**What it is**

A column-type depalletizing robot: an arm that goes up and down a mast, travels on a low floor rail and takes cartons off pallets with its own gripper. Machine builders set it into their lines, so it arrives as a finished unit with standard interfaces.

**Work**

- Arm: 80 kg at the tool flange, 1,970 mm reach.
- Cartons: up to 60 kg, 400 × 300 mm footprint, packed tight against each other.
- Lowest carton: 250 mm high on a 144 mm pallet on the floor. Highest stack: 1.9 m.
- Pallets and conveyors stand on both sides of the rail.
- Travel along the rail: at least 3.6 m.
- Rail and lift speed: at least 450 mm/s.
- Repeatability: ±1 mm.

**Room and weight**

- Ceiling at 3.5 m.
- Floor strip for rail and carriage: 6.6 × 1.5 m at most, on ordinary uneven concrete.
- The rail's bed comes through doors in sections of at most 3.3 m.
- Total mass: at most 2.1 t.

**Interfaces**

- Tool flange to ISO 9409-1-125-6-M10, so that users can fit other tools.
- A separate cabinet supplies 400 V servo outputs, 24 V and air at 0.5 MPa. It connects at one end of the rail.

**Safety and surroundings**

- Losing power or air must not drop the arm or the carton.
- Each axis can be freed by hand control when the drives are off.
- Indoor warehouse with cardboard dust. No washing down.

**Business**

- 100 a year.
- Mid-priced: it competes with standard palletizing robots, and cost matters after reliability.

## Design

**What the outstretched arm asks**

1. **Load at the flange.** The gripper comes to 32 kg, so a 60 kg carton puts 92 kg on the flange. The loads below are worked at that, not at 80 kg.

2. **Masses.** Carriage and base weigh 488 kg, the turning mast 484 kg, lift carriage and inner arm 98 kg, the forearm 40 kg, flange and gripper 37 kg. With the carton, 1,207 kg travels. Stretched to 1,970 mm, the arm pulls on the mast with about 295 kg·m × 9.81 = 2.9 kNm.

**Standing a column on an uneven floor**

3. **Wide gauge.** The guides are 975 mm apart, so 2.9 kNm becomes a couple of 3.0 kN. Half that gauge would double it and save floor that the brief doesn't need. The far guide carries only a wing of the carriage behind the mast, so its beam stops there. A stub beam closer in takes the bed on to its end.

4. **Bed in two sections.** Each is 2,880 mm long, in 101.6 × 50.8 mm box tube with a tie every 400 mm. Solid bars would use up the mass limit. Jack screws level the bed, anchors hold it and grout fills under the feet. Guide and rack seats are milled after welding and stress relief.

5. **Rail drive.** A 6 Nm servo, a 20:1 gearbox and a module 2 pinion of 32 teeth run on a fixed rack. At 3,000 rpm that gives 3000/60/20 × π × 64 = 503 mm/s. The rated 3,300 N accelerates 1,207 kg at 2.7 m/s², less friction.

**Turning without winding up the cables**

6. **Hollow slew reducer.** Nine cables and an air hose must pass the turning joint. Looped round the outside, they would need room for 200° of swing. I put them through a 58 mm tube in the middle of a hollow cycloidal reducer. The motor therefore stands beside the mast and drives through spur gears of 20, 57 and 80 teeth: 4 × 34.86 = 139:1. The reducer's own bearings carry the mast.

7. **Range of ±100°** about the rail's direction reaches both sides. A pin meets a crush buffer 1.6° beyond it. Each buffer absorbs 1,880 J once; I estimate 1,690 J at full speed, still to be tested.

**Lifting 235 kg**

8. **Rack on the mast, motor on the carriage.** A 32 mm ball screw with 20 mm lead would turn at 1,350 rpm for 450 mm/s, close to the speed at which 1.8 m of free length starts to whip; it would have to be thicker or fixed at both ends. A belt costs less, but if it breaks the arm falls past the motor's brake. With a pinion on the rack, the brake holds the carriage through gears alone. The load is 235 × 9.81 = 2,305 N, against 3,300 N rated. At the motor it is 2,305 × 0.024 / 15 = 3.7 Nm, against a 10 Nm brake.

9. **Mast as a closed box.** A bent 7.94 mm shell, 240 × 279 mm, is closed by a 19.05 mm face plate that carries guides and rack. Stiffness decides here: with I ≈ 9 × 10⁷ mm⁴, the slope ML/EI lowers the gripper by about 0.7 mm. Folding bellows keep dust off guides and rack.

**An arm that folds beside itself**

10. **Inner arm, 1,070 mm to the elbow; forearm, 900 mm.** The inner arm drops under the forearm and carries the elbow reducer in a pot. Its neck follows the forearm's 300 mm barrel at 3 mm, which lets the elbow turn ±145°. The inner arm is ductile iron, for stiffness. The forearm is aluminium A356, because the elbow has to swing it.

11. **Elbow and wrist.** The elbow has 4.8 Nm × 81 = 389 Nm before losses, and is rated at 305 Nm. Its bearing sees 92 × 9.81 × 0.9 = 812 Nm from the load and about 1,000 Nm with the forearm, of 1,666 Nm. The wrist motor sits in the middle of the forearm and drives through a belt; above the wrist it would stand up out of the head. A swivel under the tip passes air and signals through ±360°.

**Getting one carton out of a tight layer**

12. **Cups first, then jaws.** Jaws alone find no gap between touching cartons. Cups alone drop the carton when the vacuum goes. So the cups reach 42 mm below the jaws, pick the carton and draw it 38 mm up between them; then the jaws close.
    - The 16 cups take up 340 × 250 mm, so a 400 × 300 mm carton covers them all. One more column at each end would reach 10 mm across the seam to the next carton, and leak or pull on it. At 40 kPa on a 54 mm effective diameter the 16 hold 16 × 2,290 × 0.04 = 1,466 N, against 589 N.
    - The jaws press with 950 N. At a friction of 0.6 they hold 2 × 0.6 × 950 = 1,140 N.
    - Check valves keep the jaws shut without air. Without current the ejector keeps sucking.

**How a hundred a year are made**

- Bed, carriage and mast: S235 tube and plate, cut, welded and then milled at their seats.
- Base and turntable: sand-cast iron. Both arms are sand-cast too: the hollow, curved shapes would take many welded plates, and patterns suit this volume.
- Lift carriage: milled from S355 plate.
- Gears and drive pinions: 42CrMo4, hobbed and induction hardened.
- Gripper: aluminium plate, flats and box section, welded and screwed. Tool flange: turned from 7075.
- Covers: flat or bent sheet where the shape allows; printed PA12 for conduit fittings and domed covers, which saves moulds.
- Bought: servos, gearboxes, reducers, guides, racks, energy chains, bellows, buffers and pneumatics.

**Putting it up, and reaching it later**

1. Splice, level and anchor the bed. Fit guides, rack and decks.
2. Set the carriage on its blocks. Fit the near guard, then the trays, chain and duct; the guard's screws lie behind the tray.
3. Fit the rail drive and set its backlash through the wide holes of its plate.
4. Bolt the slew reducer between turntable and base, and the base on the carriage. Fit gears, cover and seal.
5. Raise the mast by its hoist ring and bolt it down. Fit the slew motor, lift guides, rack, lift carriage, bellows and inner arm, then the lift drive.
6. Build the forearm on the bench and lower it into the elbow pot. Add gripper, jaws and cups.
7. Lay the leads and close the covers.

Terminals sit behind a hatch in the mast. A selector and a button there free one brake at a time. Lubricators feed both rack drives.

**Against the brief**

- 80 kg at the flange: to be tested. The lift's force and the elbow's bearing have room even at 92 kg by calculation. The gripper and a full carton exceed the 80 kg rating, so slew, elbow drive and wrist must be tested at 92 kg.
- Reach: met, 1,070 + 900 = 1,970 mm.
- 60 kg cartons, tight layers: to be tested. The grip is enough by calculation, but the jaws hold only the top 38 mm. The cups end at least 25 mm inside the carton's edges, clear of its neighbours.
- Lowest carton top, 394 mm: met; the cups reach down to 318 mm.
- Stack of 1.9 m: met; the cups still pick at 2,158 mm. Drawn up, a 250 mm carton hangs with its underside at 2,158 + 80 − 250 = 1,988 mm, clear of its neighbours.
- Both sides of the rail: met; square to the rail, the arm reaches 1,240 mm past the far feet and 1,370 mm past the near ones.
- Travel: met, 4,065 mm between the buffers and about 4,000 mm between the limit switches.
- Speed: met, 500 mm/s on both slides.
- Repeatability: to be tested.
- Ceiling: met, 3,137 mm over the hoist ring.
- Floor strip: met, 5,929 × 1,330 mm, with the duct run out past the end.
- Uneven concrete: missed. Under plate and lock nut the jack screws have 30 − 12.7 − 10.8 = 6.5 mm of lift left, and DIN 18202 allows a finished floor 10 mm over 4 m. They must become M12 × 40, which gives 16.5 mm.
- Bed sections: met, 2,979 mm for the longer one, with its end plate and the feet that stick out at the splice.
- Mass: met, about 1,870 kg by summing the links; to be weighed.
- Tool flange and supplies: met; six M10 on a 125 mm circle round an 80 mm recess, and one connector box at the rail's end for 400 V, 24 V and air.
- Loss of power or air: the brakes hold the arm, and the jaws hold the carton once they are shut; to be tested. Missed in the moment before that: if the air fails then, the carton drops back on its stack, from 80 mm if the arm waits for the jaws and from higher if it doesn't. An air reservoir behind a check valve on the gripper must keep cups and jaws working until the jaws are shut, and the arm must wait for that; its volume and a place for it have to be worked out, and it adds to the 92 kg. When putting down, the carton must stand before the jaws open, or it hangs on the cups alone again.
- Axes freed by hand control: met, in a power cut too. Without a battery someone pinned couldn't be freed then, so one of 2 Ah in the cabinet backs the release's 24 V. One brake draws 1 A, which gives 2 / 1 = 2 hours. The lift's drive is of a type whose relay shorts the motor's windings when it has no power, or the lift would drop when it is freed. Even so it sinks slowly; how fast is to be tested. If someone is pinned under the arm, a hoist or forklift must take its weight first.
- Dust: bellows cover the lift; the floor guides rely on wipers, a guard and decks. To be tested.
- Reliability: not shown; the lives of reducers, guides, racks and chains have to be worked out for the buyer's duty.
- Price: not costed; parts and assembly must be priced and set against a standard palletizing robot.

Open at the elbow:

- The elbow's pads absorb about 40 J. They stop a slow overrun, not a loaded forearm at full speed; there is no room for more between the castings. Stopping that one is missed: the elbow's drive and its encoder must be safety-rated, with position and speed limits that slow the forearm ahead of the pads; the braking angle has to be worked out, and may cost some of the ±145°.
- The elbow's conduit is a free 2 m loop. With the elbow folded far it can sag toward the gripper. It needs a holder that keeps it clear over the whole ±145°.

**Falling cartons, a runaway elbow, short jack screws and a sagging conduit: still open in the model**

The model that follows has neither the gripper's air reservoir nor the safety-rated elbow drive, nor the longer jack screws and the conduit's holder. All four hold up its release.

design.py (build123d, millimetres) builds the pieces and their assembly, and ends with product, the parts list, where each made piece names the folder of its shop programs. Its other words: bodies: what moves as one, the first standing still; joins: how the copies of a body hold; joints: a tree, each at 0 in the pose drawn; stops: copies that meet at the end of a range; couples: gears, screws, belts and cables; cables: drawn only; order: each copy with the way it comes from, and how far; show: about six seconds of the product at work; stands: false if it is held, hung or bolted down; mounted: what a wall, door or bench holds; slings: cloth or cord fast to two bodies; carries: the load of its use; yearly: how many are made in a year; spec: the ratings, loads, sizes and flows of such a product; drives: what moves each axis; tools: tool points with their payload; tolerances: datums, sizes and fits that matter, by piece. Part 1 of 7:

FILE: design.py
"""Column depalletizer: a four-axis SCARA column robot (80 kg, 1970 mm reach) on a low floor rail, with a jaw and suction gripper."""
from functools import cache
from math import acos, asin, atan2, cos, degrees, dist, pi, radians, sin, tan

from build123d import *


# ---------------------------------------------------------------- axes and pose
SLEW_HOME, SLEW_POSE, SLEW_RANGE = 180, 48, 100  # at home the arm lies along the rail
ELBOW_POSE, ELBOW_RANGE = 84, 145
WRIST_POSE, WRIST_RANGE = 144, 360
LIFT_DOWN, LIFT_UP = 1740, 100
ELBOW_REACH, FOREARM_L, ARM_Z = 1070, 900, 2505  # ARM_Z: the forearm's underside

# ---------------------------------------------------------------- stock and standard holes
SHEET, STOUT_SHEET, THIN_PLATE, PLATE, THICK_PLATE, HEAVY_PLATE = 1.9, 3.04, 4.76, 12.7, 19.05, 25.4
PITCH = {3: 0.5, 4: 0.7, 5: 0.8, 6: 1, 8: 1.25, 10: 1.5, 12: 1.75, 16: 2, 20: 2.5}
TAP_DRILL = {3: 2.5, 4: 3.3, 5: 4.2, 6: 5, 8: 6.8, 10: 8.5, 12: 10.2, 16: 14, 20: 17.5}
CLEAR = {3: 3.4, 4: 4.5, 5: 5.5, 6: 6.6, 8: 9, 10: 11, 12: 13.5, 16: 17.5, 20: 22}
COUNTERBORE = {4: 8, 5: 10, 6: 11, 8: 14, 10: 18, 12: 20, 16: 26}
LEAD_IN, SPIGOT_PLAY, BEARING_GRIP, DOWEL_GRIP, SEAT_GRIP, DRAFT, RELIEF = 0.8, 0.04, 0.014, 0.03, 0.09, 2, 1
LUG_T, LUG_L, LUG_D, BED_EARTH_Z, CARRIAGE_EARTH, MAST_EARTH, HATCH_EARTH = 1, 22, 6, 145, (590, 140), (20, 800), (-56, 802)  # earth studs
KEY_W, KEY_PROUD, KEYWAY_DEPTH = 6, 2.5, 2.8  # DIN 6885 key 6 x 6

# ---------------------------------------------------------------- bought guides, racks and drives
GUIDE_W, GUIDE_H, GUIDE_SINK, GUIDE_PITCH = 34, 29, 12, 80  # size 35 profile rail
BLOCK_L, BLOCK_W, BLOCK_H, BLOCK_GAP, BLOCK_HOLES = 112, 70, 55, 7.5, 50
SLIDE_W, SLIDE_H, SLIDE_SINK = 15, 15, 5.3  # size 15 profile rail
RUNNER_L, RUNNER_W, RUNNER_H, RUNNER_GAP, RUNNER_HOLES = 61, 34, 28, 4.3, 26
RACK_MODULE, RACK_W, RACK_BACK, RACK_HOLE_Y, RACK_SINK, BACKLASH = 2, 24, 22, 13, 7, 0.15
RACK_PITCH = pi * RACK_MODULE
MOTOR_FRAME, MOTOR_PILOT, MOTOR_PILOT_H, MOTOR_PCD, MOTOR_FLANGE_T, MOTOR_CORNER_D = 110, 95, 5, 130, 14, 146
MOTOR_SHAFT_D, MOTOR_SHAFT_L, MOTOR_LONG, MOTOR_SHORT, MOTOR_CAP_D, MOTOR_CAP_H = 19, 55, 255, 218, 88, 44
POWER_SOCKET_X, POWER_SOCKET_DOWN, POWER_PLUG_L, ENCODER_SOCKET_UP, ENCODER_PLUG_H, ENCODER_PLUG_L = 61, 18, 72, 20, 15, 32
LIFT_CAP_TURN = 90  # both of the lift motor's plugs draw off to the far side
NOSE_D, NOSE_L, OUTPUT_D, OUTPUT_L, OUTPUT_SHOULDER, GEARBOX_FLANGE = 88, 58, 22, 28, 59, (144, 94, 12)
GEARBOX_HOLES, RAIL_GEARBOX_H, LIFT_GEARBOX_H, RAIL_RATIO, LIFT_RATIO = (126, 48), 170, 62, 20, 15
PINION_L, PINION_HUB_D, PINION_RECESS_D, PINION_RECESS, RAIL_TEETH, LIFT_TEETH, END_WASHER_T = 38, 40, 30, 9, 32, 24, 3
BUFFER_D, BUFFER_L = 40, 40
# cycloidal reducers: carrier, case and flange diameters, flange from and to, length, bolt circles of flange and carrier
SLEW_UNIT = dict(carrier=260, case=284, flange=347, low=38, high=68, length=102, outer_pcd=316, inner_pcd=200, outer=(12, 12), inner=(8, 16), tapped=30, ratio=34.86, play=0.16)
ELBOW_UNIT = dict(carrier=134, case=160, flange=190, low=31, high=55, length=76, outer_pcd=175, inner_pcd=96, outer=(12, 8), inner=(8, 12), tapped=22, ratio=81, play=0.1)
WRIST_UNIT = dict(carrier=94, case=113, flange=133, low=20, high=40, length=58, outer_pcd=123, inner_pcd=44, outer=(12, 5), inner=(6, 8), tapped=18, ratio=41, play=0.08)

# ---------------------------------------------------------------- floor rail
SECTION_L, RAIL_END = 2880, 900
SECTION_X = (RAIL_END - SECTION_L / 2, RAIL_END - 1.5 * SECTION_L)
SPLICE_X, RAIL_START = RAIL_END - SECTION_L, RAIL_END - 2 * SECTION_L
BEAM_W, BEAM_H, BEAM_TUBE, TIE_TUBE, LIGHT_TUBE = 101.6, 50.8, (6.35, 7.94), (3.175, 4.76), (4.76, 6.35)  # box sections: wall, corner
NEAR_Y, FAR_Y, FAR_BEAM_Y, RACK_Y = -350, 625, 601, 562
BED_Y, BED_TOP, SEAT_T = (NEAR_Y + FAR_BEAM_Y) / 2, PLATE + BEAM_H, 15
SEAT_Z, TIE_L = BED_TOP + SEAT_T, FAR_BEAM_Y - NEAR_Y - BEAM_W
SHORT_BEAM_L, STUB_Y = 1920, -NEAR_Y  # the far beam ends behind the base; a stub under the carriage takes the bed on to its end
FAR_END, SHORT_TIE_L = SPLICE_X + SHORT_BEAM_L, STUB_Y - NEAR_Y - BEAM_W
GUIDE_SEAT_W, RACK_SEAT_W, SEAT_L, RACK_SCREW_PITCH, FOOT_PITCH, TIE_PITCH = 50.8, 82.55, 2800, 240, 720, 400
SEAT_X = (SPLICE_X + SEAT_L / 2, SPLICE_X - SEAT_L / 2)  # the seats end short of the end plates, where the cutter runs out
FOOT_L, NEAR_FOOT_Y, FAR_FOOT_Y, ANCHOR_X, ANCHOR_INSET, BEARER = 240, (-600, -248), (538, 730), 90, 26, (101.6, 160)
SPLICE_PLATE, SPLICE_HOLES, SPLICE_FOOT, SPLICE_JACK_X = (240, 34, PLATE), (40, 100), (160, 150), 50
END_PLATE_H, END_PLATE_PROUD, END_NOTCH, RAIL_BUFFER_Z, JACK_L = 168, 10, (44, 90), 145, 30  # the notch: from each buffer, from the floor
DECK_SEAM_X, DECK_W, DECK_SCREW_Y = -1755, 840, 370
GUARD_Z, GUARD_LIP_Y, GUARD_SCREW_Z, GUARD_SLOT_L, COVER_L = (27, 200), -325, 42, 11, SECTION_L - 4
TRAY_Y, TRAY_W, TRAY_H, TRAY_Z, TRAY_SCREW_Y = -482, 136, 92, 2 * PLATE, 30
TRAY_L, TRAY_X = SECTION_L / 2 - 4, [RAIL_END - (k + 0.5) * SECTION_L / 2 for k in range(4)]  # four lengths, each on two bearers
GLIDE_X, GLIDE_L, GLIDE_LIP, GLIDE_LIP_ANGLE = -1666, 1380, (11, 18), 20
FLOOR_CHAIN = dict(width=115, height=42, inner=28, pitch=50, radius=75)  # over eight diameters of its thickest lead
CHAIN_RAMP_X, CHAIN_END_Z, CHAIN_EAR_Y = (-300, 650), 214, 61.5
CHAIN_ANCHOR_X, CHAIN_START_X, CHAIN_LOOP_X, CHAIN_SAG_X = -2450, -2540, -2875, (-2715, -2400)
CHAIN_LOW_Z = TRAY_Z + SHEET + FLOOR_CHAIN["height"] / 2
CHAIN_HIGH_Z, CHAIN_LOOP_Z = CHAIN_LOW_Z + FLOOR_CHAIN["height"] + 0.3, CHAIN_LOW_Z + 2 * FLOOR_CHAIN["radius"]  # the upper run glides between the tray's walls
FEED_X, FEED_BOX, FEED_GLAND_L, FEED_SCREW_Y, FLAP_T, ANCHOR_FLAP_L, ANCHOR_FLAP_T, ANCHOR_SCREW_Y, CHAIN_BAND = 840, (90, 92, 78), 17, 54, 3, 57, 6, 45, 7
CAM_BLOCK, CAM_SCREW_X, CAM_SINK, CAM_Y, SWITCH_L, SWITCH_PLUG_L, SWITCH_GAP = (80, 25.4, 44.45), 12, 17, 360, 50, 14, 2

# ---------------------------------------------------------------- rail carriage
TROLLEY_Z, TROLLEY_X, TROLLEY_W, WING_X, WING_Y = SEAT_Z + BLOCK_H, (-880, 700), 776, (-230, -10), 663  # a wing behind the mast reaches the far guide
NEAR_BLOCK_X, FAR_BLOCK_X = (-540, -60, 420), (-700, -500, -300)
TROLLEY_T, BLOCK_SEAT_W = 24.5, 80  # over the seats of the guide blocks
BASE_SEAT_L, BASE_SEAT_DEPTH = 820, 1.5  # milled flat under the base
TROLLEY_TOP = TROLLEY_Z + TROLLEY_T
BASE_Z = TROLLEY_TOP - BASE_SEAT_DEPTH
RAIL_DRIVE = (-840, RACK_Y - RACK_MODULE * RAIL_TEETH / 2)
FLOOR_RACK_TEETH, FLOOR_RACK_X = 662, RAIL_DRIVE[0] - 627 * RACK_PITCH
DRIVE_PLATE, DRIVE_PLATE_HOLES, DRIVE_PLATE_HOLE_D, BLOCK_SINK = (150, 230, THICK_PLATE), (104, 196), 11.5, 9
EAR_X, PINION_GUARD, PINION_GUARD_Z, GREASE_Z, GREASE_GROMMET_D = RAIL_DRIVE[0] - DRIVE_PLATE[0] / 2, (140, 92, 50), 72, SEAT_Z + 14, 10.5
RAIL_RANGE = (RAIL_START + BUFFER_L - EAR_X, RAIL_END - BUFFER_L - TROLLEY_X[1])
PUMP_AT, PUMP_BOX, PUMP_SCREW_Y, GREASE_HOLE = (-775, 255), (150, 150, 62), 86, (-800, 385)
STRAP_X, STRAP_Y, STRAP_W, STRAP_SCREW_X = (510, 890), (-200, 255), 84, (550, 612, 674)
CHAIN_BOX_X, CHAIN_BOX_L, CHAIN_BOX_H, CHAIN_BOX_LIP, CHAIN_WINDOW = (730, 880), 156, 72, 26, (100, 46)
DUCT_X, DUCT_W, DUCT_Y, DUCT_END_R, DUCT_STEP_Y, DUCT_H, DUCT_EXIT_Y = 820, 120, (TRAY_Y + CHAIN_BOX_L / 2, -70), 52, -300, (58, 84), 30
DUCT_SOLE_Y, DUCT_ARCH, DUCT_BEARER_W = (GUARD_LIP_Y + 8, -145), (22, 46), 50.8  # its walls rise over the guard and over the leads' way out
DUCT_Z = TROLLEY_TOP + HEAVY_PLATE
DUCT_LID, DUCT_LID_SCREWS, DUCT_HAND_HOLE = 130, 112, 92
CLAMP_X, CLAMP_Y, CLAMP_BORE, CLAMP_W, CLAMP_T, CLAMP_SCREW_Y = (70, -340), 345, 20, 16, 2, 22

# ---------------------------------------------------------------- base and slew drive
FLANGE, FLANGE_T, WAIST_X, WAIST_R, WAIST_BLEND, BASE_BOLTS, BOLT_SEAT_D, BOLT_SEAT_Z = (790, 610, 85), 35, 318, 140, 60, (680, 500), 38, 27
BASE_DOWELS = ((290, 212), (-290, -212))
DRUM_R, DRUM_H, POT_R, BASE_FLOOR, HUB_D, HUB_Z, CARRIER_Z = (276, 268), 131, 252, (42, 60), 290, 68, 64
BASE_RIB, BASE_RIB_FROM, HEAD_SEAT_D, HEAD_SEAT_Z, DRAIN_D, DRAIN_PCD, DRAIN_ANGLES = 14, 135, 232, 43, 8.5, 456, (23, 75, 105, 135, 165)
PORT_X, PORT_W, PORT_FROM, PORT_TOP, PORT_Z, PORT_WINDOW, PORT_SCREWS, SLOT_X = 300, 164, 43, 122, 82, (132, 44), (142, 56), (160, 280)
SOCKET_FLANGE, SOCKET_HOLES, INSERT, PLUG_HOOD = (113, 43, 4), (103, 32), (78, 35), (93, 43, 66)  # size 16B rectangular connector, EN 175301-801
SOCKET_Y, AIR_GLAND_Y, SOCKET_COLLAR, SOCKET_TAIL, PLUG_GLAND, PLUG_GLAND_Y, PLUG_LOCK_X, PLUG_EAR_T = -14, 57, 29, 16, (36, 20), 21, 52, 6
STOP_R, STOP_PIN, STOP_PIN_DEPTH, STOP_PIN_THREAD, STOP_LEAD = 210, (40, 108), 48, 20, 14  # the pin meets a buffer 1.6 degrees past the range
CRUSH_D, CRUSH_L, CRUSH_R, CRUSH_Z, CRUSH_TAB, STOP_LUG_FROM, STOP_LUG, STOP_LUG_OUT = 56, 90, 205, 93, (30, 4), 65, (70, 38), 5
STOP_LUG_TOP = CRUSH_Z + CRUSH_D / 2
TUBE_D, TUBE_BORE, TUBE_SEAT_D, TUBE_L = 70, 58, 66, 156
TABLE_Z, TABLE_R, TABLE_H, TABLE_BOSS = BASE_Z + CARRIER_Z + SLEW_UNIT["high"], 275, 65, (214, 422)
POCKET_ARCS, POCKET_R, POCKET_W, POCKET_FLOOR, TABLE_PAD_D, TABLE_PAD_H = ((24, 24), (132, 78), (228, 108)), 206, 46, 20, 356, 2
SLEW_MODULE, SLEW_PINION_TEETH, IDLER_TEETH, WHEEL_TEETH = 3, 20, 57, 80
IDLER_Y = SLEW_MODULE * (WHEEL_TEETH + IDLER_TEETH) / 2
SLEW_MOTOR_Y = IDLER_Y + SLEW_MODULE * (IDLER_TEETH + SLEW_PINION_TEETH) / 2
GEAR_FLOOR, IDLER_POCKET_D, PINION_POCKET_D, IDLER_BOSS_D, IDLER_BEARING_Z, IDLER_W, IDLER_LIP_D, IDLER_PIN_L = 32, 186, 80, 31, 35, 26, 42, 57
WHEEL_Z, WHEEL_W, WHEEL_BORE, WHEEL_PCD, WHEEL_SINK, SLEW_PINION_Z, SLEW_PINION_W, SLEW_PINION_L, SET_SCREW_Z, SET_SCREW_L, SLEEVE_RELIEF = 38, 22, 84, 102, 7, 34, 28, 116, 95, 10, (27, 66)
BEARING_6008, BEARING_6005, BEARING_6004, IDLER_HOLE_D, IDLER_HEAD_H = (40, 68, 15), (25, 47, 12), (20, 42, 12), 24.97, 5.8
SLEEVE_D, SLEEVE_SHOULDER_D, SLEEVE_BEARING_Z = 39, 46, 32
SEAL_D, SEAL_H, SEAL_HOUSING_D, SEAL_HOUSING_H, SEAL_PCD, SEAL_SPIGOT_D, SEAL_SPIGOT_H = 90, 10, 120, 12, 106, 80, 4  # DIN 3760 seal 70 x 90 x 10
STOOL_FOOT, STOOL_FOOT_T, STOOL_W, STOOL_H, STOOL_BORE, STOOL_SPIGOT, STOOL_CORNER = 165, 14, 116, 90, BEARING_6008[1], 7.5, 10
STOOL_SCREWS = ((-71, -35), (71, -35), (-71, 68), (71, 68))
COVER_SCREWS = ((-95, 300), (95, 300), (-93, 392), (93, 392))
FOOT_BOLT_R, FOOT_BOLT_ANGLES, FOOT_SINK, FOOT_HOLE_D = 250, (20, 50, 130, 160, 200, 230, 310, 340), 14, 150
FOOT_STOCK, FOOT_T, FOOT_DOWEL, FOOT_DOWEL_ANGLES, FOOT_RECESS = 31.75, 28, (12, 50), (35, 215), (18, 5)
NIPPLES = ((238, 22), (238, -30))
GREASE_WAYS, GREASE_WAY = [((x, y), (SLEW_UNIT["case"] / 2 - 8, y / 2)) for x, y in NIPPLES], (6.35, 5)  # grooves to the gears
GREASE_PLUG, GREASE_PLUG_THREAD, GREASE_OUTLET_Y, GREASE_OUTLET_L = (8, 8), 10, 24, 80  # DIN 906 screw plugs M8 x 1
COVER_Z = TABLE_Z + TABLE_H
FOOT_Z = COVER_Z + THIN_PLATE
MAST_Z = FOOT_Z + FOOT_T

# ---------------------------------------------------------------- mast and lift (heights from the floor)
MAST_D, MAST_W, MAST_L, MAST_WALL, MAST_BEND = 240, 279, 2675, 7.94, 10
FACE_STOCK, SEAT_DEPTH, RUN_OUT_W = 6, 3, 42  # the seats lie this deep under the welded face and under the milled field
FACE_X, FIELD_X, FIELD_Z = MAST_D / 2 + FACE_STOCK, MAST_D / 2 + SEAT_DEPTH, (490, 2975)
RIB_X, RIB_FOOT, BAND_Z, BAND_H, ROOF_H = 102, 95, 1180, 76.2, 105
ROOF_OUT = HEAVY_PLATE - STOUT_SHEET
HATCH_Z, HATCH, HATCH_OPENING, HATCH_SCREWS = 730, (190, 380), (146, 336), (170, 180)
TERMINAL_Z, TERMINAL_BOX, BOARD_Z, BATTERY_Z, BATTERY_BOX, BOX_SCREW_Y = 625, (55, 120, 70), 745, 850, (30, 90, 50), 30
GLAND_Z, GLAND_PLATE, GLAND_SCREWS, GLAND_X, GLAND_L = 830, (92, 56), (74, 38), 16, 24
BUTTON_AT, BUTTON_TAIL, LOOM_EXIT, LOOM_HOLE_D = (88, 1523), 30, (-50, 1600), 64
SELECTOR_AT = (50, BUTTON_AT[1])  # on the mast's back
LAMP_TOP, LAMP_KNEE, LAMP_END, LAMP_X, LAMP_W, LAMP_T, LAMP_GROOVE, PANEL_X, PANEL_T = 2965, 1962, (78, 1718), -60, 42, 12, (15.875, 6), 112, 3
LAMP_LEAD_Z, LAMP_GROOVE_END, LIFTING_X, BAIL_W, BAIL_L, BAIL_D = LAMP_TOP - 35, 18, -35, 112, 130, 20
LIFT_GUIDE_Y, LIFT_GUIDE_Z, LIFT_GUIDE_L = 95, 560, 2240
LIFT_GUIDE_HOLES = range(GUIDE_PITCH // 2, LIFT_GUIDE_L, GUIDE_PITCH)
LIFT_DRIVE_Z, LIFT_BLOCK_Z, SADDLE_Z, SADDLE_W, SADDLE_T, SADDLE_RELIEF, SADDLE_CORNER = 2434, (2410, 2578), (2340, 2720), 260, 44, (120, 19), 5
SADDLE_X = MAST_D / 2 + BLOCK_H
ROOT_X = SADDLE_X + SADDLE_T
LIFT_RACK_TEETH, LIFT_RACK_Z, LIFT_RACK_Y, LIFT_RACK_HOLES = 316, LIFT_DRIVE_Z - 283 * RACK_PITCH, -RACK_MODULE * LIFT_TEETH / 2, range(32, 1985, 240)
MESH_SLOT, MESH_BLOCK, MESH_BLOCK_Y, MESH_BLOCK_SCREWS, MESH_SCREW_UP, MESH_SCREW_L = 2, (THICK_PLATE, 50, THICK_PLATE), 90, 16, 8, 35  # sets the lift's backlash
ROOT_DOWEL, ROOT_DOWEL_Z, ARM_EARTH_Z, OILER_AT, OILER, OILER_THREAD = (10, 30), 80, 25, (185, 2482), (50, 85), (10, 12, 71)
BELLOWS_W, BELLOWS_X, FOLD_DEPTH, FOLD_WALL, FOLDS, BELLOWS_FRAME_T, BELLOWS_TAB = 272, (128, 195), 19, 2.5, 64, 2, (209, 46)
STRIKER_X, STRIKER_TONGUE_W, STRIKER_SCREW_X, STRIKER_SCREW_Y, BELLOWS_SCREW = (127, 152), 39, 207, (40, 100), (202, 14)
STRIKER_Z = (SADDLE_Z[0] - PLATE, SADDLE_Z[1] + PLATE)
STOP_BLOCK, STOP_SCREW_Y, STOP_SINK, LIFT_BUFFER_X = (48, 76.2, 44.45), 25, 16, 147
STOP_BLOCK_Z = (STRIKER_Z[0] - LIFT_DOWN - BUFFER_L, STRIKER_Z[1] + LIFT_UP + BUFFER_L)
LIFT_SWITCHES, LIFT_SWITCH_PROUD = ((69, 640), (69, 2710)), 3
GUIDE_CAP, GUIDE_CAP_Z, GUIDE_CAP_SCREW = (BELLOWS_TAB[0] - FACE_X, BELLOWS_W, 24), (414, 3036), (66, 16)
LIFT_CHAIN = dict(width=70, height=46, inner=38, pitch=60, radius=130)
LIFT_CHAIN_X, LIFT_CHAIN_Y, LIFT_CHAIN_TOP, LIFT_CHAIN_ENDS = (50, 310), -208, 3000, (2100, 2650)
TROUGH_X, TROUGH_Z, TROUGH_PAD_Z, TROUGH_WINDOW, TROUGH_WINDOW_Z, ANCHOR_SCREW_Z, PAD_W = (17, 75), (1700, 2850), (1865, 2330, 2780), (54, 110), 1785, 1945, 38.1
TROUGH_W = 2 * (-LIFT_CHAIN_Y - MAST_W / 2 - HEAVY_PLATE)
BRACKET_Z, BRACKET_H, BRACKET_SCREW_Z, CHAIN_SCREW_Y, CHAIN_LUG_T = 2665, 60, (2647, 2683), 20, 8
CHAIN_LUG_X = LIFT_CHAIN_X[1] + LIFT_CHAIN["height"] / 2 + CHAIN_LUG_T
LOOM_LANES = ("earth", "lift", "lift encoder", "air", "encoder", "elbow", "wrist encoder", "tool", "wrist")  # eight round the last
CONDUIT_LANES = ("tool", "wrist", "wrist encoder", "air", "encoder", "elbow")

# ---------------------------------------------------------------- inner arm (x from its root face, z from ARM_Z)
ARM_L, ARM_WALL, TOP_CHAMFER, LOW_CHAMFER, ROOT_STOCK, FLANGE_DRAFT = ELBOW_REACH - ROOT_X, 8, 28, 42, 5.5, 1.2
ARM_ROWS = ((12, 85, -7, 173), (240, 81, 0, 168), (585, 75, 0, 160), (645, 75, -72, 158), (705, 76, -88, 132), (800, 78, -100, 120))  # x, half width, bottom, top
ROOT_FLANGE, ROOT_FLANGE_Z, ROOT_SEAT_X, ROOT_SEAT_Y, ROOT_BOLT_Y, ROOT_BOLT_Z = (28, 230), (-21, 181), 22, 89, 100, (-2, 52, 107, 162)
POT_OUTER_R, POT_BORE, POT_Z, POT_EDGE, POT_FLOOR, POT_RECESS_D, POT_HOLE_D, LEDGE_Z = 110, 196, (-102, -3), 28, (-73, -52), 124, 50, -8
ARM_NECK, ARM_NECK_CREASE, ELBOW_GAP = ((121, 32), (283, 80)), 130, 3  # distance from the elbow, half width: lets the forearm fold 145 degrees
LEDGE_WALL, LEDGE_BLEND, ARM_NECK_CORNER = 16, 10, 12  # the ledge that carries the neck, the fillet between them, the neck's upright edges
POT_CAP_D, POT_CAP_PCD, ARM_PORT, ARM_PORT_Y = 152, 138, (455, 90), 85
ARM_WINDOW_X, ARM_WINDOW, ARM_COVER_W, ARM_COVER_SCREW_X = 85, 66, 90, (100, 250, 400)
ARM_BLANK_X = (45, 80, 115, 150)  # spare threads for a user's fittings, closed by screws
TOWER_X, TOWER_Z, TOWER_FOOT, TOWER_SCREWS, TOWER_HOLE_D = 570, 164, (146, 72, 5), (130, 54), 50
TOWER_H, TOWER_W, TOWER_TOE, TOWER_HEAD, TOWER_SPOUT_Z, TOWER_SPOUT_L, TOWER_BEND = 92, 58, 58, 33, 60, 14, 52

# ---------------------------------------------------------------- forearm (origin on the elbow axis, z from ARM_Z)
ROOT_R, FOREARM_H, FOREARM_W, PARTING_Z, CROWN_R, BELLY_R, FOREARM_WALL = 150, 133, 180, 70, 13, 10, 8
NECK_W, NECK_BLEND, FLARE_X, FLARE, SHOULDER_END, PLAN_ROUND = 92, 12, 172, 18.5, 82, 30  # two flat shoulders lead from the elbow's barrel to the neck
NECK_ANGLE = degrees(asin(NECK_W / 2 / ROOT_R))
SHOULDER_ANGLE, SHOULDER_R = (SHOULDER_END + NECK_ANGLE) / 2, ROOT_R * cos(radians(SHOULDER_END - NECK_ANGLE) / 2)
HEAD_R, DOME_R, JOWL_R, FLANK, FLANK_L = 132, 68, 260, 10, 260  # the head: its widest circle, the arcs above and below, the flanks that run into the beam
ELBOW_PAD, ELBOW_PAD_AT, ELBOW_PAD_Z, ELBOW_PAD_SCREW_X, ELBOW_PAD_SINK = (70, 30, 14), 46, 28, 22, 11
CHIN_R, CHIN_Z, PAD_Z, BELLY_Z = 108, -31, 135, -3
ELBOW_MOTOR_Z, ELBOW_BORE_DEPTH, ROOT_FLOOR_R, TIP_FLOOR_X, TIP_FLOOR_Z, WRIST_SEAT_Z, WRIST_RECESS_D = 40, 22, 102, 82, 20, 5, 136
BELT_SPAN, BELT_PITCH, BELT_W, BELT_T, SMALL_PULLEY, LARGE_PULLEY, PULLEY_Z, PULLEY_H = 457.4, 5, 15, 1.7, 30, 44, 86, 21  # HTD 1100-5M
WRIST_MOTOR_X, SHELF_Z, SHELF_L, SHELF_STOCK, SHELF_POST, TENSION_SLOT, SLOT_W = FOREARM_L - BELT_SPAN, (71, 81), 130, 2, (44, 71), 4, 6.3
SMALL_FRAME, SMALL_PILOT, SMALL_PCD, SMALL_MOTOR_L, SMALL_SHAFT_L, SMALL_SOCKET, SMALL_PLUG_L = 80, 70, 90, 136, 35, (47.5, 96), 30
# openings: centre, bore, pad, screw circle
WELL, BELT_HATCH, WRIST_HATCH, BELLY_HATCH = (0, 152, 178, 165), (WRIST_MOTOR_X, 110, 138, 124), (FOREARM_L, 130, 160, 145), (WRIST_MOTOR_X, 118, 148, 133)
CUP_H, CUP_RIM_T, PRINT_WALL, RATING_PLATE, RATING_SCREWS, RATING_PLATE_AT = 68, 4, 3, (140, 56), (126, 42), 4
RATING_SEAT, RATING_SEAT_END = 1.5, 19.05  # the parting's ridge is milled off under the plate: depth, round end
NOSE_ANGLE, NOSE_WINDOW, NOSE_COVER, NOSE_COVER_Z, NOSE_BOSS_D, NOSE_BOSS_R = 18, (64, 52), (182, 132, 39), 65, 90, 141
NOSE_BEVEL = 20  # the cover's rim leans inward, to meet the dome nearly square
NOSE_SCREWS = [(NOSE_ANGLE + angle, z) for angle in (-30, 30) for z in (26, 100)]
FITTING_SCREW_R, FITTING_T, FITTING_BEND, FITTING_ANGLE, FITTING_TURN = 34, 5, 60, 30, 30
DROP_BACK, DROP_BOSS, DROP_OUT = 50, (36, 2), 88
CONDUIT_D, CONDUIT_CREST, DROP_CONDUIT_D = 28, 31.2, 21
FOREARM_GLANDS, EYE_THREAD, KEEPER_PCD, SMALL_FLANGE_T = ((116, 16), (116, -16)), (720, 0), 50, 8
WEEP_HOLES, WEEP_D = [*FOREARM_GLANDS, EYE_THREAD], 6.6  # under the glands and the thread for a lifting eye
STOP_RIB, ELBOW_INLET_AT, ELBOW_INLET_L, INLET_RIB_W, WRIST_GREASE_R, WRIST_GREASE_ANGLE = (12, 40), (-14, 28), 83, 20, 41.5, 70
INPUT_HOUSING_H, INPUT_FLANGE_T, INPUT_NECK_D, INPUT_BORE, INPUT_PCD, INPUT_GEAR_END = 57, 8, 58, 36, 103.5, 10
WRIST_UNIT_Z = WRIST_SEAT_Z - WRIST_UNIT["high"]
INPUT_Z = WRIST_UNIT_Z + WRIST_UNIT["length"]
INPUT_TOP_Z = INPUT_Z + INPUT_HOUSING_H
INPUT_BEARING_Z = INPUT_TOP_Z - 2 * BEARING_6004[2]
SWIVEL_D, SWIVEL_Z, SWIVEL_SKIRT_D, SKIRT_Z, SWIVEL_PORTS = 250, (32, 54), 236, (6, 29.5), (180, 245, 275)  # the swivel's heights are from the tool flange
SWIVEL_BORE, SWIVEL_PLAY, SLEEVE_TOP, SWIVEL_PILOT, PILOT_PLAY, SWIVEL_PCD, SWIVEL_DRIVE, SWIVEL_SINK = 134, 0.5, 53, (150, 3), 0.08, 192, (142, 2, 120), 7
O_RING, O_GROOVE_W, O_RING_Z, GALLERY, GALLERY_Z, AIR_WAY_D, RISER_R, ROTOR_AIR_Z, ROTOR_LEAD_Z = (130, 2.5), 3.3, (36.5, 49.5), (126, 6), 43, 4.5, 58.5, 22, 16
SLIP_RING, SLIP_LEAD_R, BRUSH_X, BRUSH_Y, BRUSH_W, BRUSH_TOP, BRUSH_SCREW_X, BRUSH_SCREW_Z = (160, 232, 1.6), 102, (78, 118), 21, 19.05, 46, (84, 112), 36
FITTING_THREAD, ROTOR_LEAD_THREAD, RISER_THREAD, SLIP_LEAD_D = (10, 9, 12), (12, 10, 24), (6, 7.5, 32), 8  # size, tapped and drilled depth
DROP_DUCT_Y, DROP_SPOUT_Z, DROP_SCREW_R, DROP_SCREW_ANGLES, AIR_FITTING_L = (-18, 40), 72, 119, (-5.5, 16.5), 16
TOOL_H, TOOL_D, TOOL_T, TOOL_NECK_D, TOOL_PCD, TOOL_RECESS, TOOL_SINK, TOOL_LIP = 50, 160, 16, 106, 125, (80, 8), 30, 3  # ISO 9409-1-125-6-M10

# ---------------------------------------------------------------- gripper (z from the tool flange)
ADAPTER, HUB, RING_SEAT_D, RING_BORE, GUSSET, GUSSET_Y, GUSSET_EYE = (222, 198), (203.2, 177.8, 74.6), 50, 25, (70, 62), 80, (16, 32, 16)
GRIP_DECK, HUB_HOLE, HUB_HOLE_D = (606, 214), (50, -52), 25
KEY_HOLE_D, HOSE_HOLE_X, HOSE_SLOT, GRIP_DECK_STOCK = 22, 138, (56, 40), 15.88
GRIP_DECK_Z = -2 * PLATE - HUB[2]
JAW_STROKE, SLIDE_SPACING, SLIDE_L, SLIDE_HOLES, RUNNER_Y = 45, 36, 214, range(17, 214, 60), 31.5
POST, POST_X, POST_Y, POST_Z, POST_SPARE_Z = (38.1, 31.75), 280, 112, (-312, -86), -242
SHOE_W, SHOE_T, SHOE_FROM, SHOE_SCREW_X, POST_SINK = 76.2, THICK_PLATE, 12, 9, 9
SHOE_Z = GRIP_DECK_Z - RUNNER_H - SHOE_T / 2
TOP_BAR, MID_BAR, MID_BAR_Z = (19.05, 25.4), (12.7, 12.7), -174
BAR_L, BAR_Y = 2 * POST_X - POST[0], POST_Y + POST[1] / 2
GRIP_BAR, JAW_PAD_T = (520, 12.7, 57.15), 3
JAW_PLATE, JAW_PLATE_Z, JAW_PLATE_GAP, JAW_SCREW_Z, JAW_SLOTS = (634, 60), -320, 2, (-300, -276), ((-36, 27), (-105, 27))
JAW_RETURN_L, JAW_RETURN_TOP, JAW_RETURN_TIP = 292, ((-22, 60), (-74, 82), (-180, 58)), 46  # the return's upper edge: behind the jaw's face, height
CYLINDER_X, CYLINDER_W, CYLINDER_Y, CYLINDER_L, CYLINDER_BORE, CYLINDER_SCREWS, CYLINDER_PORTS = 130, 52, 22, 85, 40, ((-14, 14), (14, 44)), (12, 74)
PISTON_Y, ROD_TIP_Y, CYLINDER_Z = (10, 22), BAR_Y - TOP_BAR[0] / 2 - CYLINDER_Y, GRIP_DECK_Z - CYLINDER_W / 2
LINK_X, LINK_MODULE, LINK_TEETH, LINK_RACK_W, LINK_RACK_TEETH, LINK_STUD = 190, 1.5, 18, 15, (-12, 25), (12, 40)  # a pinion between two racks keeps the jaws centred
LINK_R, LINK_SCREW_X = LINK_MODULE * LINK_TEETH / 2, LINK_RACK_W / 2
CUP_PLATE, CUP_PLATE_Z, CUP_PITCH, CUP_COLUMNS, STEM_H = (480, 220, 9.53), -246, 40, 8, 52
CUP_ROWS, CUP_PLATE_VENTS, SUCKER_D, SUCKER_H = (48, 95), (88, 52), 60, 24.5
# The cups pick 42 below the jaws and draw the carton 38 up between them
CUP_STROKE, CUP_CYLINDER, CUP_BORE, CUP_CYLINDER_SCREWS, CUP_PISTON_Z, CUP_ROD_D = 80, (77, 128), 63, 60, (-28, -8), 20
GUIDE_ROD, GUIDE_ROD_X, BUSH, BUSH_FLANGE, BUSH_PCD = (16, 230), 74, (28, 70), (48, 6), 38
VACUUM_WAY, VACUUM_INLET_X, INLET_H, INLET_L, STEM_NECK_D, STEM_THREAD_TOP, FITTING_H = (7.938, 4), (-140, 100), 14, 18, 8, 30, 12
CUP_SEAT_Z = CUP_PLATE_Z - CUP_PLATE[2] - SHEET
VALVE_HOOD, PUMP_HOOD, HOOD_W, HOOD_SCREW_Y, HOOD_VENT_D, HOOD_VENT_DOWN, EJECTOR_VENT, HOOD_LEAD, HOOD_LEAD_D = (100, 86), (112, 56), 140, 37, 22, 48, (-80, -34), (-22, -25), 22.5
VALVE_X, VALVE_BOX, VALVE_SCREW_Y, COIL, COIL_PITCH, COIL_X = -256, (76, 92, 82), 55, (30, 24, 40), 26, -14
EJECTOR_AT, EJECTOR_BOX, EJECTOR_SCREW_X, GRIP_BOARD_AT = (246, 48), (70, 30, 50), 42, (248, -22)
BOARD, BOARD_HOLES, SPACER_H, BOARD_PLUG_X, SENSOR_PLUGS = (92, 70, 1.6), (82, 60), 8, 37, ((-24, 18), (-24, 28), (0, 28))

UP, DOWN, FORE, AFT, LEFT, RIGHT = (0, 0, 1), (0, 0, -1), (1, 0, 0), (-1, 0, 0), (0, 1, 0), (0, -1, 0)
STANDING, HANGING = (Align.CENTER, Align.CENTER, Align.MIN), (Align.CENTER, Align.CENTER, Align.MAX)
CENTRE, CUT = [(0, 0)], Mode.SUBTRACT
HERE, TURNED, FLIPPED = Location(), Rot(0, 0, 180), Rot(180, 0, 0)


# ================================================================ patterns and features
def polar(radius, angle):
    return radius * cos(radians(angle)), radius * sin(radians(angle))


def ring(diameter, count, start=None, x=0):
    """A bolt circle; its holes straddle the axes unless a start angle is given."""
    points = (polar(diameter / 2, (180 / count if start is None else start) + 360 * k / count) for k in range(count))
    return [(x + a, b) for a, b in points]


def corners(length, width, x=0, y=0):
    return [(x + a * length / 2, y + b * width / 2) for a in (-1, 1) for b in (-1, 1)]


def row(pitch, count):
    return [pitch * (k - (count - 1) / 2) for k in range(count)]


def both(value):
    return -value, value


def spots(normal, level, points=CENTRE):
    """Places on the face that looks along normal; the points give the other two coordinates."""
    k = [abs(c) for c in normal].index(1)
    return [Plane((*p[:k], level, *p[k:]), x_dir=LEFT if k == 0 else FORE, z_dir=normal).location for p in points]


def on(frame, places):
    return [frame * place for place in places]


def drill(places, diameter, depth):
    with Locations(*places):
        Cylinder(diameter / 2, depth, align=HANGING, mode=CUT)


def tap(places, size, depth):
    """Blind threads, drilled three pitches deeper."""
    drill(places, size, depth)
    drill(places, TAP_DRILL[size], depth + 3 * PITCH[size])


def counterbore(places, size, depth, through):
    drill(places, COUNTERBORE[size], depth)
    drill(places, CLEAR[size], through)


def passage(places, diameter, depth):
    """A drilled way for air or grease, with the drill's point."""
    drill(places, diameter, depth)
    with Locations(*[place * Pos(0, 0, -depth) for place in places]):
        Cone(0, diameter / 2, 0.3 * diameter, align=HANGING, mode=CUT)


def port(places, size, thread, depth):
    """Threads of 1 mm pitch for plugs and fittings; the tap drill goes on as the passage."""
    drill(places, size, thread)
    passage(places, size - 1, depth)


def air_port(places, depth):
    port(places, *FITTING_THREAD)
    passage(places, AIR_WAY_D, depth)


def seat(places, diameter, depth):
    """An H7 bore with its lead-in."""
    drill(places, diameter, depth)
    with Locations(*places):
        Cone(diameter / 2, diameter / 2 + LEAD_IN, LEAD_IN, align=HANGING, mode=CUT)


def boss(places, diameter, height):
    with Locations(*places):
        Cylinder(diameter / 2, height, align=STANDING)


def disc(diameter, low, high, points=CENTRE, mode=Mode.ADD):
    with Locations(*spots(UP, low, points)):
        Cylinder(diameter / 2, high - low, align=STANDING, mode=mode)


def cast_boss(diameter, root, face, points=CENTRE, mode=Mode.ADD):
    """A round pad of this diameter at its face, with draft toward its root."""
    with Locations(*spots(UP if face > root else DOWN, root, points)):
        Cone(diameter / 2 + abs(face - root) * tan(radians(DRAFT)), diameter / 2, abs(face - root), align=STANDING, mode=mode)


def block(xs, ys, zs, mode=Mode.ADD):
    with Locations((min(xs), min(ys), min(zs))):
        Box(*(abs(b - a) for a, b in (xs, ys, zs)), align=Align.MIN, mode=mode)


def outline(points, plane=Plane.XZ):
    with BuildSketch(plane) as sketch:
        Polygon(*points, align=None)
    return sketch.sketch


def folded(points, thickness, plane, radius=None):
    """The section of a bent sheet, from the corners of its middle line."""
    points, middle = [Vector(p) for p in points], (radius or thickness) + thickness / 2
    runs = [(b - a).normalized() for a, b in zip(points, points[1:])]
    skin = lambda point, run, side: point + Vector(run.Y, -run.X) * (side * thickness / 2)
    with BuildSketch(plane) as sketch:
        with BuildLine():
            for side in (-1, 1):
                last = skin(points[0], runs[0], side)
                for corner, before, after in zip(points[1:], runs, runs[1:]):
                    leg = middle * tan(radians(before.get_angle(after)) / 2)
                    straight = Line(last, skin(corner - before * leg, before, side))
                    last = skin(corner + after * leg, after, side)
                    TangentArc(straight @ 1, last, tangent=before)
                Line(last, skin(points[-1], runs[-1], side))
            for end in (0, -1):
                Line(skin(points[end], runs[end], -1), skin(points[end], runs[end], 1))
        make_face()
    return sketch.sketch


def channel(width, height, thickness, plane):
    """A bent U by its outside sizes; its back lies on the axis, and a negative height turns it over."""
    half, back = (width - thickness) / 2, thickness / 2 * height / abs(height)
    return folded([(-half, height), (-half, back), (half, back), (half, height)], thickness, plane)


def box_section(width, height, wall, corner, plane=Plane.XY):
    with BuildSketch(plane) as sketch:
        RectangleRounded(width, height, corner)
        RectangleRounded(width - 2 * wall, height - 2 * wall, corner - wall, mode=CUT)
    return sketch.sketch


def gear_outline(module, teeth):
    """Involute teeth of 20 degrees; one stands on +x."""
    pitch_r = module * teeth / 2
    base_r, tip_r, root_r = pitch_r * cos(radians(20)), pitch_r + module, pitch_r - 1.25 * module
    involute = lambda r: tan(acos(min(base_r / r, 1))) - acos(min(base_r / r, 1))
    half = lambda r: degrees((pi / 2 - BACKLASH / module) / teeth + involute(pitch_r) - involute(r))
    radii = [root_r + (tip_r - root_r) * k / 5 for k in range(6)]
    with BuildSketch() as sketch:
        with BuildLine():
            for middle in (360 * k / teeth for k in range(teeth)):
                rising, falling = ([polar(r, middle + side * half(r)) for r in radii] for side in (-1, 1))
                Spline(*rising)
                RadiusArc(rising[-1], falling[-1], -tip_r)
                Spline(*falling)
                RadiusArc(falling[0], polar(root_r, middle + 360 / teeth - half(root_r)), -root_r)
        make_face()
    return sketch.sketch


def keyed_shaft(diameter, low, high):
    disc(diameter - 0.02, low, high)
    block((0, diameter / 2 + KEY_PROUD), both(KEY_W / 2 - 0.02), (low + 2, high - 4))


def keyway(diameter, low, high):
    block((0, diameter / 2 + KEYWAY_DEPTH), both(KEY_W / 2), (low, high), CUT)


def keyed_bore(diameter, low, high):
    disc(diameter, low, high, mode=CUT)
    keyway(diameter, low, high)


SEAT_HOLES, RACK_SEAT_HOLES = row(GUIDE_PITCH, SEAT_L // GUIDE_PITCH), row(RACK_SCREW_PITCH, 12)
FOOT_X, TIE_X = row(FOOT_PITCH, 4), row(TIE_PITCH, 7)
GUARD_SCREW_X = TIE_X[::2]
FLOOR_HOLES = sorted(strip + x for strip in SEAT_X for x in SEAT_HOLES)
FLOOR_RACK_HOLES = sorted(strip + x for strip in SEAT_X for x in RACK_SEAT_HOLES if strip + x < FLOOR_RACK_X + FLOOR_RACK_TEETH * RACK_PITCH)
FAR_HOLES = [x for x in FLOOR_HOLES if x < FAR_END]
TIES = [(section + x, BED_Y if section + x < FAR_END else 0) for section in SECTION_X for x in TIE_X]
LONG_TIES, SHORT_TIES = [tie for tie in TIES if tie[0] < FAR_END], [tie for tie in TIES if tie[0] > FAR_END]
STUB_L = RAIL_END - max(LONG_TIES)[0] - BEAM_H / 2
DECK_SCREWS = [(x, y + side) for x, y in TIES for side in both(DECK_SCREW_Y + y - BED_Y)]
CAMS = [(SECTION_X[1] + TIE_X[0], CAM_Y), (SECTION_X[0], CAM_Y)]  # each stands on a cross tie
RAIL_SWITCH = ((CAMS[0][0] + CAMS[1][0] - sum(RAIL_RANGE)) / 2, CAM_Y)
CAM_SCREWS = [(x + dx, y) for x, y in CAMS for dx in both(CAM_SCREW_X)]
TRAY_HOLES = corners(FOOT_PITCH, 2 * TRAY_SCREW_Y)
TRAY_SCREWS = [(tray + x, TRAY_Y + y) for tray in TRAY_X for x, y in TRAY_HOLES]
ANCHOR_SCREWS = [(CHAIN_ANCHOR_X + ANCHOR_FLAP_L - 12, TRAY_Y + y) for y in both(ANCHOR_SCREW_Y)]
FEED_SCREWS = [(FEED_X, TRAY_Y + y) for y in both(FEED_SCREW_Y)]
CHAIN_END_SCREWS = [(TRAY_Y + y, CHAIN_END_Z) for y in both(CHAIN_EAR_Y)]
NEAR_BLOCKS, FAR_BLOCKS = [(x, NEAR_Y) for x in NEAR_BLOCK_X], [(x, FAR_Y) for x in FAR_BLOCK_X]
BLOCK_SEATS = [(y - BLOCK_SEAT_W / 2, y + BLOCK_SEAT_W / 2) for y in (NEAR_Y, FAR_Y)]
TROLLEY_SCREWS = [p for x, y in NEAR_BLOCKS + FAR_BLOCKS for p in corners(BLOCK_HOLES, BLOCK_HOLES, x, y)]
STRAP_SCREWS = [(x, y) for y in STRAP_Y for x in STRAP_SCREW_X]
PUMP_SCREWS = [(PUMP_AT[0], PUMP_AT[1] + y) for y in both(PUMP_SCREW_Y)]
CLAMP_SCREWS = [(x, CLAMP_Y + y) for x in CLAMP_X for y in both(CLAMP_SCREW_Y)]
SLEW_STOPS = [Rot(0, 0, SLEW_HOME + side * (SLEW_RANGE + STOP_LEAD)) * Pos(CRUSH_R, side * STOP_LUG_FROM, STOP_LUG_TOP) * Rot(0, 0, side * 90) for side in (-1, 1)]
CRUSH_SCREWS = [(CRUSH_TAB[0] - 12, y) for y in both(15)]
BASE_DRAINS = [polar(DRAIN_PCD / 2, a) for angle in DRAIN_ANGLES for a in both(angle)]
TABLE_DRAINS = [polar(POCKET_R, start + sweep * share) for start, sweep in POCKET_ARCS for share in (0, 1)]
STOOL_HOLES = [(x, SLEW_MOTOR_Y + y) for x, y in STOOL_SCREWS]
FOOT_BOLTS, FOOT_DOWELS = ([polar(FOOT_BOLT_R, a) for a in angles] for angles in (FOOT_BOLT_ANGLES, FOOT_DOWEL_ANGLES))
GREASE_OUTLETS = [Pos(TABLE_BOSS[0] / 2 + 1, SLEW_MOTOR_Y + y, GEAR_FLOOR + 5) * Rot(0, 90, 0) for y in both(GREASE_OUTLET_Y)]
MOTOR_HOLES = ring(MOTOR_PCD, 4)
PLUG_LOCKS = [(x, 0) for x in both(PLUG_LOCK_X)]
WRIST_GREASE = [polar(WRIST_GREASE_R, a) for a in both(WRIST_GREASE_ANGLE)]
HATCH_HOLES = [(y, z) for y in both(HATCH_SCREWS[0] / 2) for z in row(HATCH_SCREWS[1], 3)]
BOX_HOLES = [(y, z - HATCH_Z) for z in (TERMINAL_Z, BATTERY_Z) for y in both(BOX_SCREW_Y)]

LIFT_GUIDE_SCREWS = [(y, LIFT_GUIDE_Z + z) for y in both(LIFT_GUIDE_Y) for z in LIFT_GUIDE_HOLES]
LIFT_RACK_SCREWS = [(LIFT_RACK_Y - RACK_HOLE_Y, LIFT_RACK_Z + z) for z in LIFT_RACK_HOLES]
STRIKER_SCREWS = [(STRIKER_SCREW_X, side) for y in STRIKER_SCREW_Y for side in both(y)]
BELLOWS_SCREWS = [(BELLOWS_SCREW[0], y) for y in both(BELLOWS_SCREW[1])]
MESH_BLOCK_HOLES = [(MESH_BLOCK_Y, z) for z in both(MESH_BLOCK_SCREWS)]
STOP_SCREWS = [(y, z + side * STOP_BLOCK[2] / 2) for z, side in zip(STOP_BLOCK_Z, (-1, 1)) for y in both(STOP_SCREW_Y)]
GUIDE_CAP_SCREWS = [(y, z + side * GUIDE_CAP_SCREW[1]) for z, side in zip(GUIDE_CAP_Z, (-1, 1)) for y in both(GUIDE_CAP_SCREW[0])]
SADDLE_SCREWS = [p for y in both(LIFT_GUIDE_Y) for z in LIFT_BLOCK_Z for p in corners(BLOCK_HOLES, BLOCK_HOLES, y, z - LIFT_DRIVE_Z)]
BRACKET_SCREWS = [(z - LIFT_DRIVE_Z, -SADDLE_T / 2) for z in BRACKET_SCREW_Z]
OILER_PORT = spots(AFT, -SADDLE_W / 2, [(OILER_AT[1] - LIFT_DRIVE_Z, OILER_AT[0] - ROOT_X)])[0]
ROOT_BOLTS = [(y, z) for y in both(ROOT_BOLT_Y) for z in ROOT_BOLT_Z]
ROOT_DOWELS, ARM_EARTH = [(y, ROOT_DOWEL_Z) for y in both(ROOT_BOLT_Y)], (-ROOT_BOLT_Y, ARM_EARTH_Z)
ARM_COVER_SCREWS = [(x, ARM_PORT[1] + z) for x in ARM_COVER_SCREW_X for z in both((ARM_WINDOW + ARM_COVER_W) / 4)]
ELBOW_PAD_SCREWS = [(x, 0) for x in both(ELBOW_PAD_SCREW_X)]
CUPS, CUP_VENTS = ([(x, y) for k, x in enumerate(row(CUP_PITCH, CUP_COLUMNS)) for y in both(rows[k % 2])] for rows in (CUP_ROWS, CUP_PLATE_VENTS))
GUIDE_RODS = [(x, 0) for x in both(GUIDE_ROD_X)]
BUSH_SCREWS = [p for x in both(GUIDE_ROD_X) for p in ring(BUSH_PCD, 4, x=x)]
VACUUM_INLETS = [(x, 0) for x in VACUUM_INLET_X]
VACUUM_WAYS = [CUPS[::2], CUPS[1::2], *[[(x, y) for y in both(CUP_ROWS[0])] for x in VACUUM_INLET_X]]
SLIDE_X = [x for inward in (0, SLIDE_SPACING) for x in both(POST_X - inward)]
SLIDE_SCREWS = [(x, y - SLIDE_L / 2) for x in SLIDE_X for y in SLIDE_HOLES]
LINK_RACK_X = (LINK_R + LINK_X, LINK_R - LINK_X)  # the pitch line, as each jaw sees it
CYLINDER_HOLES = [(side * (at + x), side * (CYLINDER_Y + y)) for side in (1, -1) for at in both(CYLINDER_X) for x, y in CYLINDER_SCREWS]
AIR_SCREWS = [(VALVE_X, y) for y in both(VALVE_SCREW_Y)] + [(EJECTOR_AT[0] + x, EJECTOR_AT[1]) for x in both(EJECTOR_SCREW_X)]


def flange_holes(unit):
    return ring(unit["outer_pcd"], unit["outer"][0])


def carrier_holes(unit):
    return ring(unit["inner_pcd"], unit["inner"][0])


def hatch_holes(opening):
    return ring(opening[3], 4, x=opening[0])


def head_skin(z, inset=0):
    """The head's radius at this height, and the angle at which its skin looks up. Both arcs leave the parting with the draft."""
    side, arc = (1, DOME_R) if z >= PARTING_Z else (-1, JOWL_R)
    back, past = polar(arc, DRAFT)
    rise = asin((abs(z - PARTING_Z) + past) / (arc - inset))
    return HEAD_R - back + (arc - inset) * cos(rise), side * degrees(rise)


def on_head(angle, z):
    """A place on the forearm's head; z points outward."""
    radius, rise = head_skin(z)
    return Pos(FOREARM_L, 0, z) * Rot(0, 0, angle) * Pos(radius, 0, 0) * Rot(0, 90 - rise, 0)


def under_parting(wall, along, z):
    """A place on a drafted wall of the forearm, whose frame looks out along x; z points outward and x runs level."""
    return wall * Pos((z - PARTING_Z) * tan(radians(DRAFT)), along, z) * Rot(0, 90 + DRAFT, 0) * Rot(0, 0, 90)


def on_chamfer(x):
    """A place in the middle of the inner arm's lower near chamfer."""
    (start, *root), (end, *outer) = ARM_ROWS[:2]
    half, low, _ = (a + (b - a) * (x - start) / (end - start) for a, b in zip(root, outer))
    foot, crest = Vector(x, half - LOW_CHAMFER, low + (half - LOW_CHAMFER) * tan(radians(DRAFT))), Vector(x, half, low + LOW_CHAMFER)
    run = Vector(end - start, outer[0] - root[0], outer[1] - root[1])
    return Plane((foot + crest) / 2, run, (crest - foot).cross(run)).location


ARM_BLANKS = [on_chamfer(x) for x in ARM_BLANK_X]
SHOULDERS = [Rot(0, 0, angle) * Pos(SHOULDER_R, 0) for angle in both(SHOULDER_ANGLE)]
ELBOW_PADS = [under_parting(Pos(FLARE_X, side * NECK_W / 2) * Rot(0, 0, side * (90 + FLARE)), -side * ELBOW_PAD_AT, ELBOW_PAD_Z) for side in (-1, 1)]
ELBOW_PAD_HOLES = [pad * Pos(*p) for pad in ELBOW_PADS for p in ELBOW_PAD_SCREWS]
ELBOW_INLET = under_parting(SHOULDERS[0], *ELBOW_INLET_AT)
RATING_FACE = SHOULDERS[1] * spots(FORE, -RATING_SEAT, [(RATING_PLATE_AT, PARTING_Z)])[0]
RATING_CUT = [tuple((SHOULDERS[1] * Pos(RATING_SEAT_END / 2 - RATING_SEAT, RATING_PLATE_AT + y)).position)[:2] for y in (-RATING_PLATE[0] / 2, RATING_PLATE[0] / 2 + RATING_SEAT_END)]
RATING_SEAT_Z = [PARTING_Z + z for z in both(round(RATING_SEAT / tan(radians(DRAFT))) + 2)]
RATING_HOLES = on(RATING_FACE, spots(UP, 0, corners(*RATING_SCREWS)))
DROP_OUTLET = Pos(FOREARM_L, 0) * Rot(0, 0, -90 - FLANK) * spots(FORE, HEAD_R + DROP_BOSS[1], [(-DROP_BACK, PARTING_Z)])[0]
DROP_FOOT = (Rot(0, 0, -90 - FLANK) * Pos(HEAD_R + DROP_OUT, -DROP_BACK)).position  # from the wrist axis
DROP_ANGLE = degrees(atan2(DROP_FOOT.Y, DROP_FOOT.X))
ROTOR_PORTS = [Rot(0, 0, angle) * spots(FORE, SWIVEL_SKIRT_D / 2, [(0, ROTOR_AIR_Z)])[0] for angle in SWIVEL_PORTS]
ROTOR_FEEDS = [Rot(0, 0, angle) * spots(FORE, SWIVEL_BORE / 2, [(0, GALLERY_Z)])[0] for angle in SWIVEL_PORTS]
ROTOR_RISERS = spots(UP, SLEEVE_TOP, [polar(RISER_R, angle) for angle in SWIVEL_PORTS])
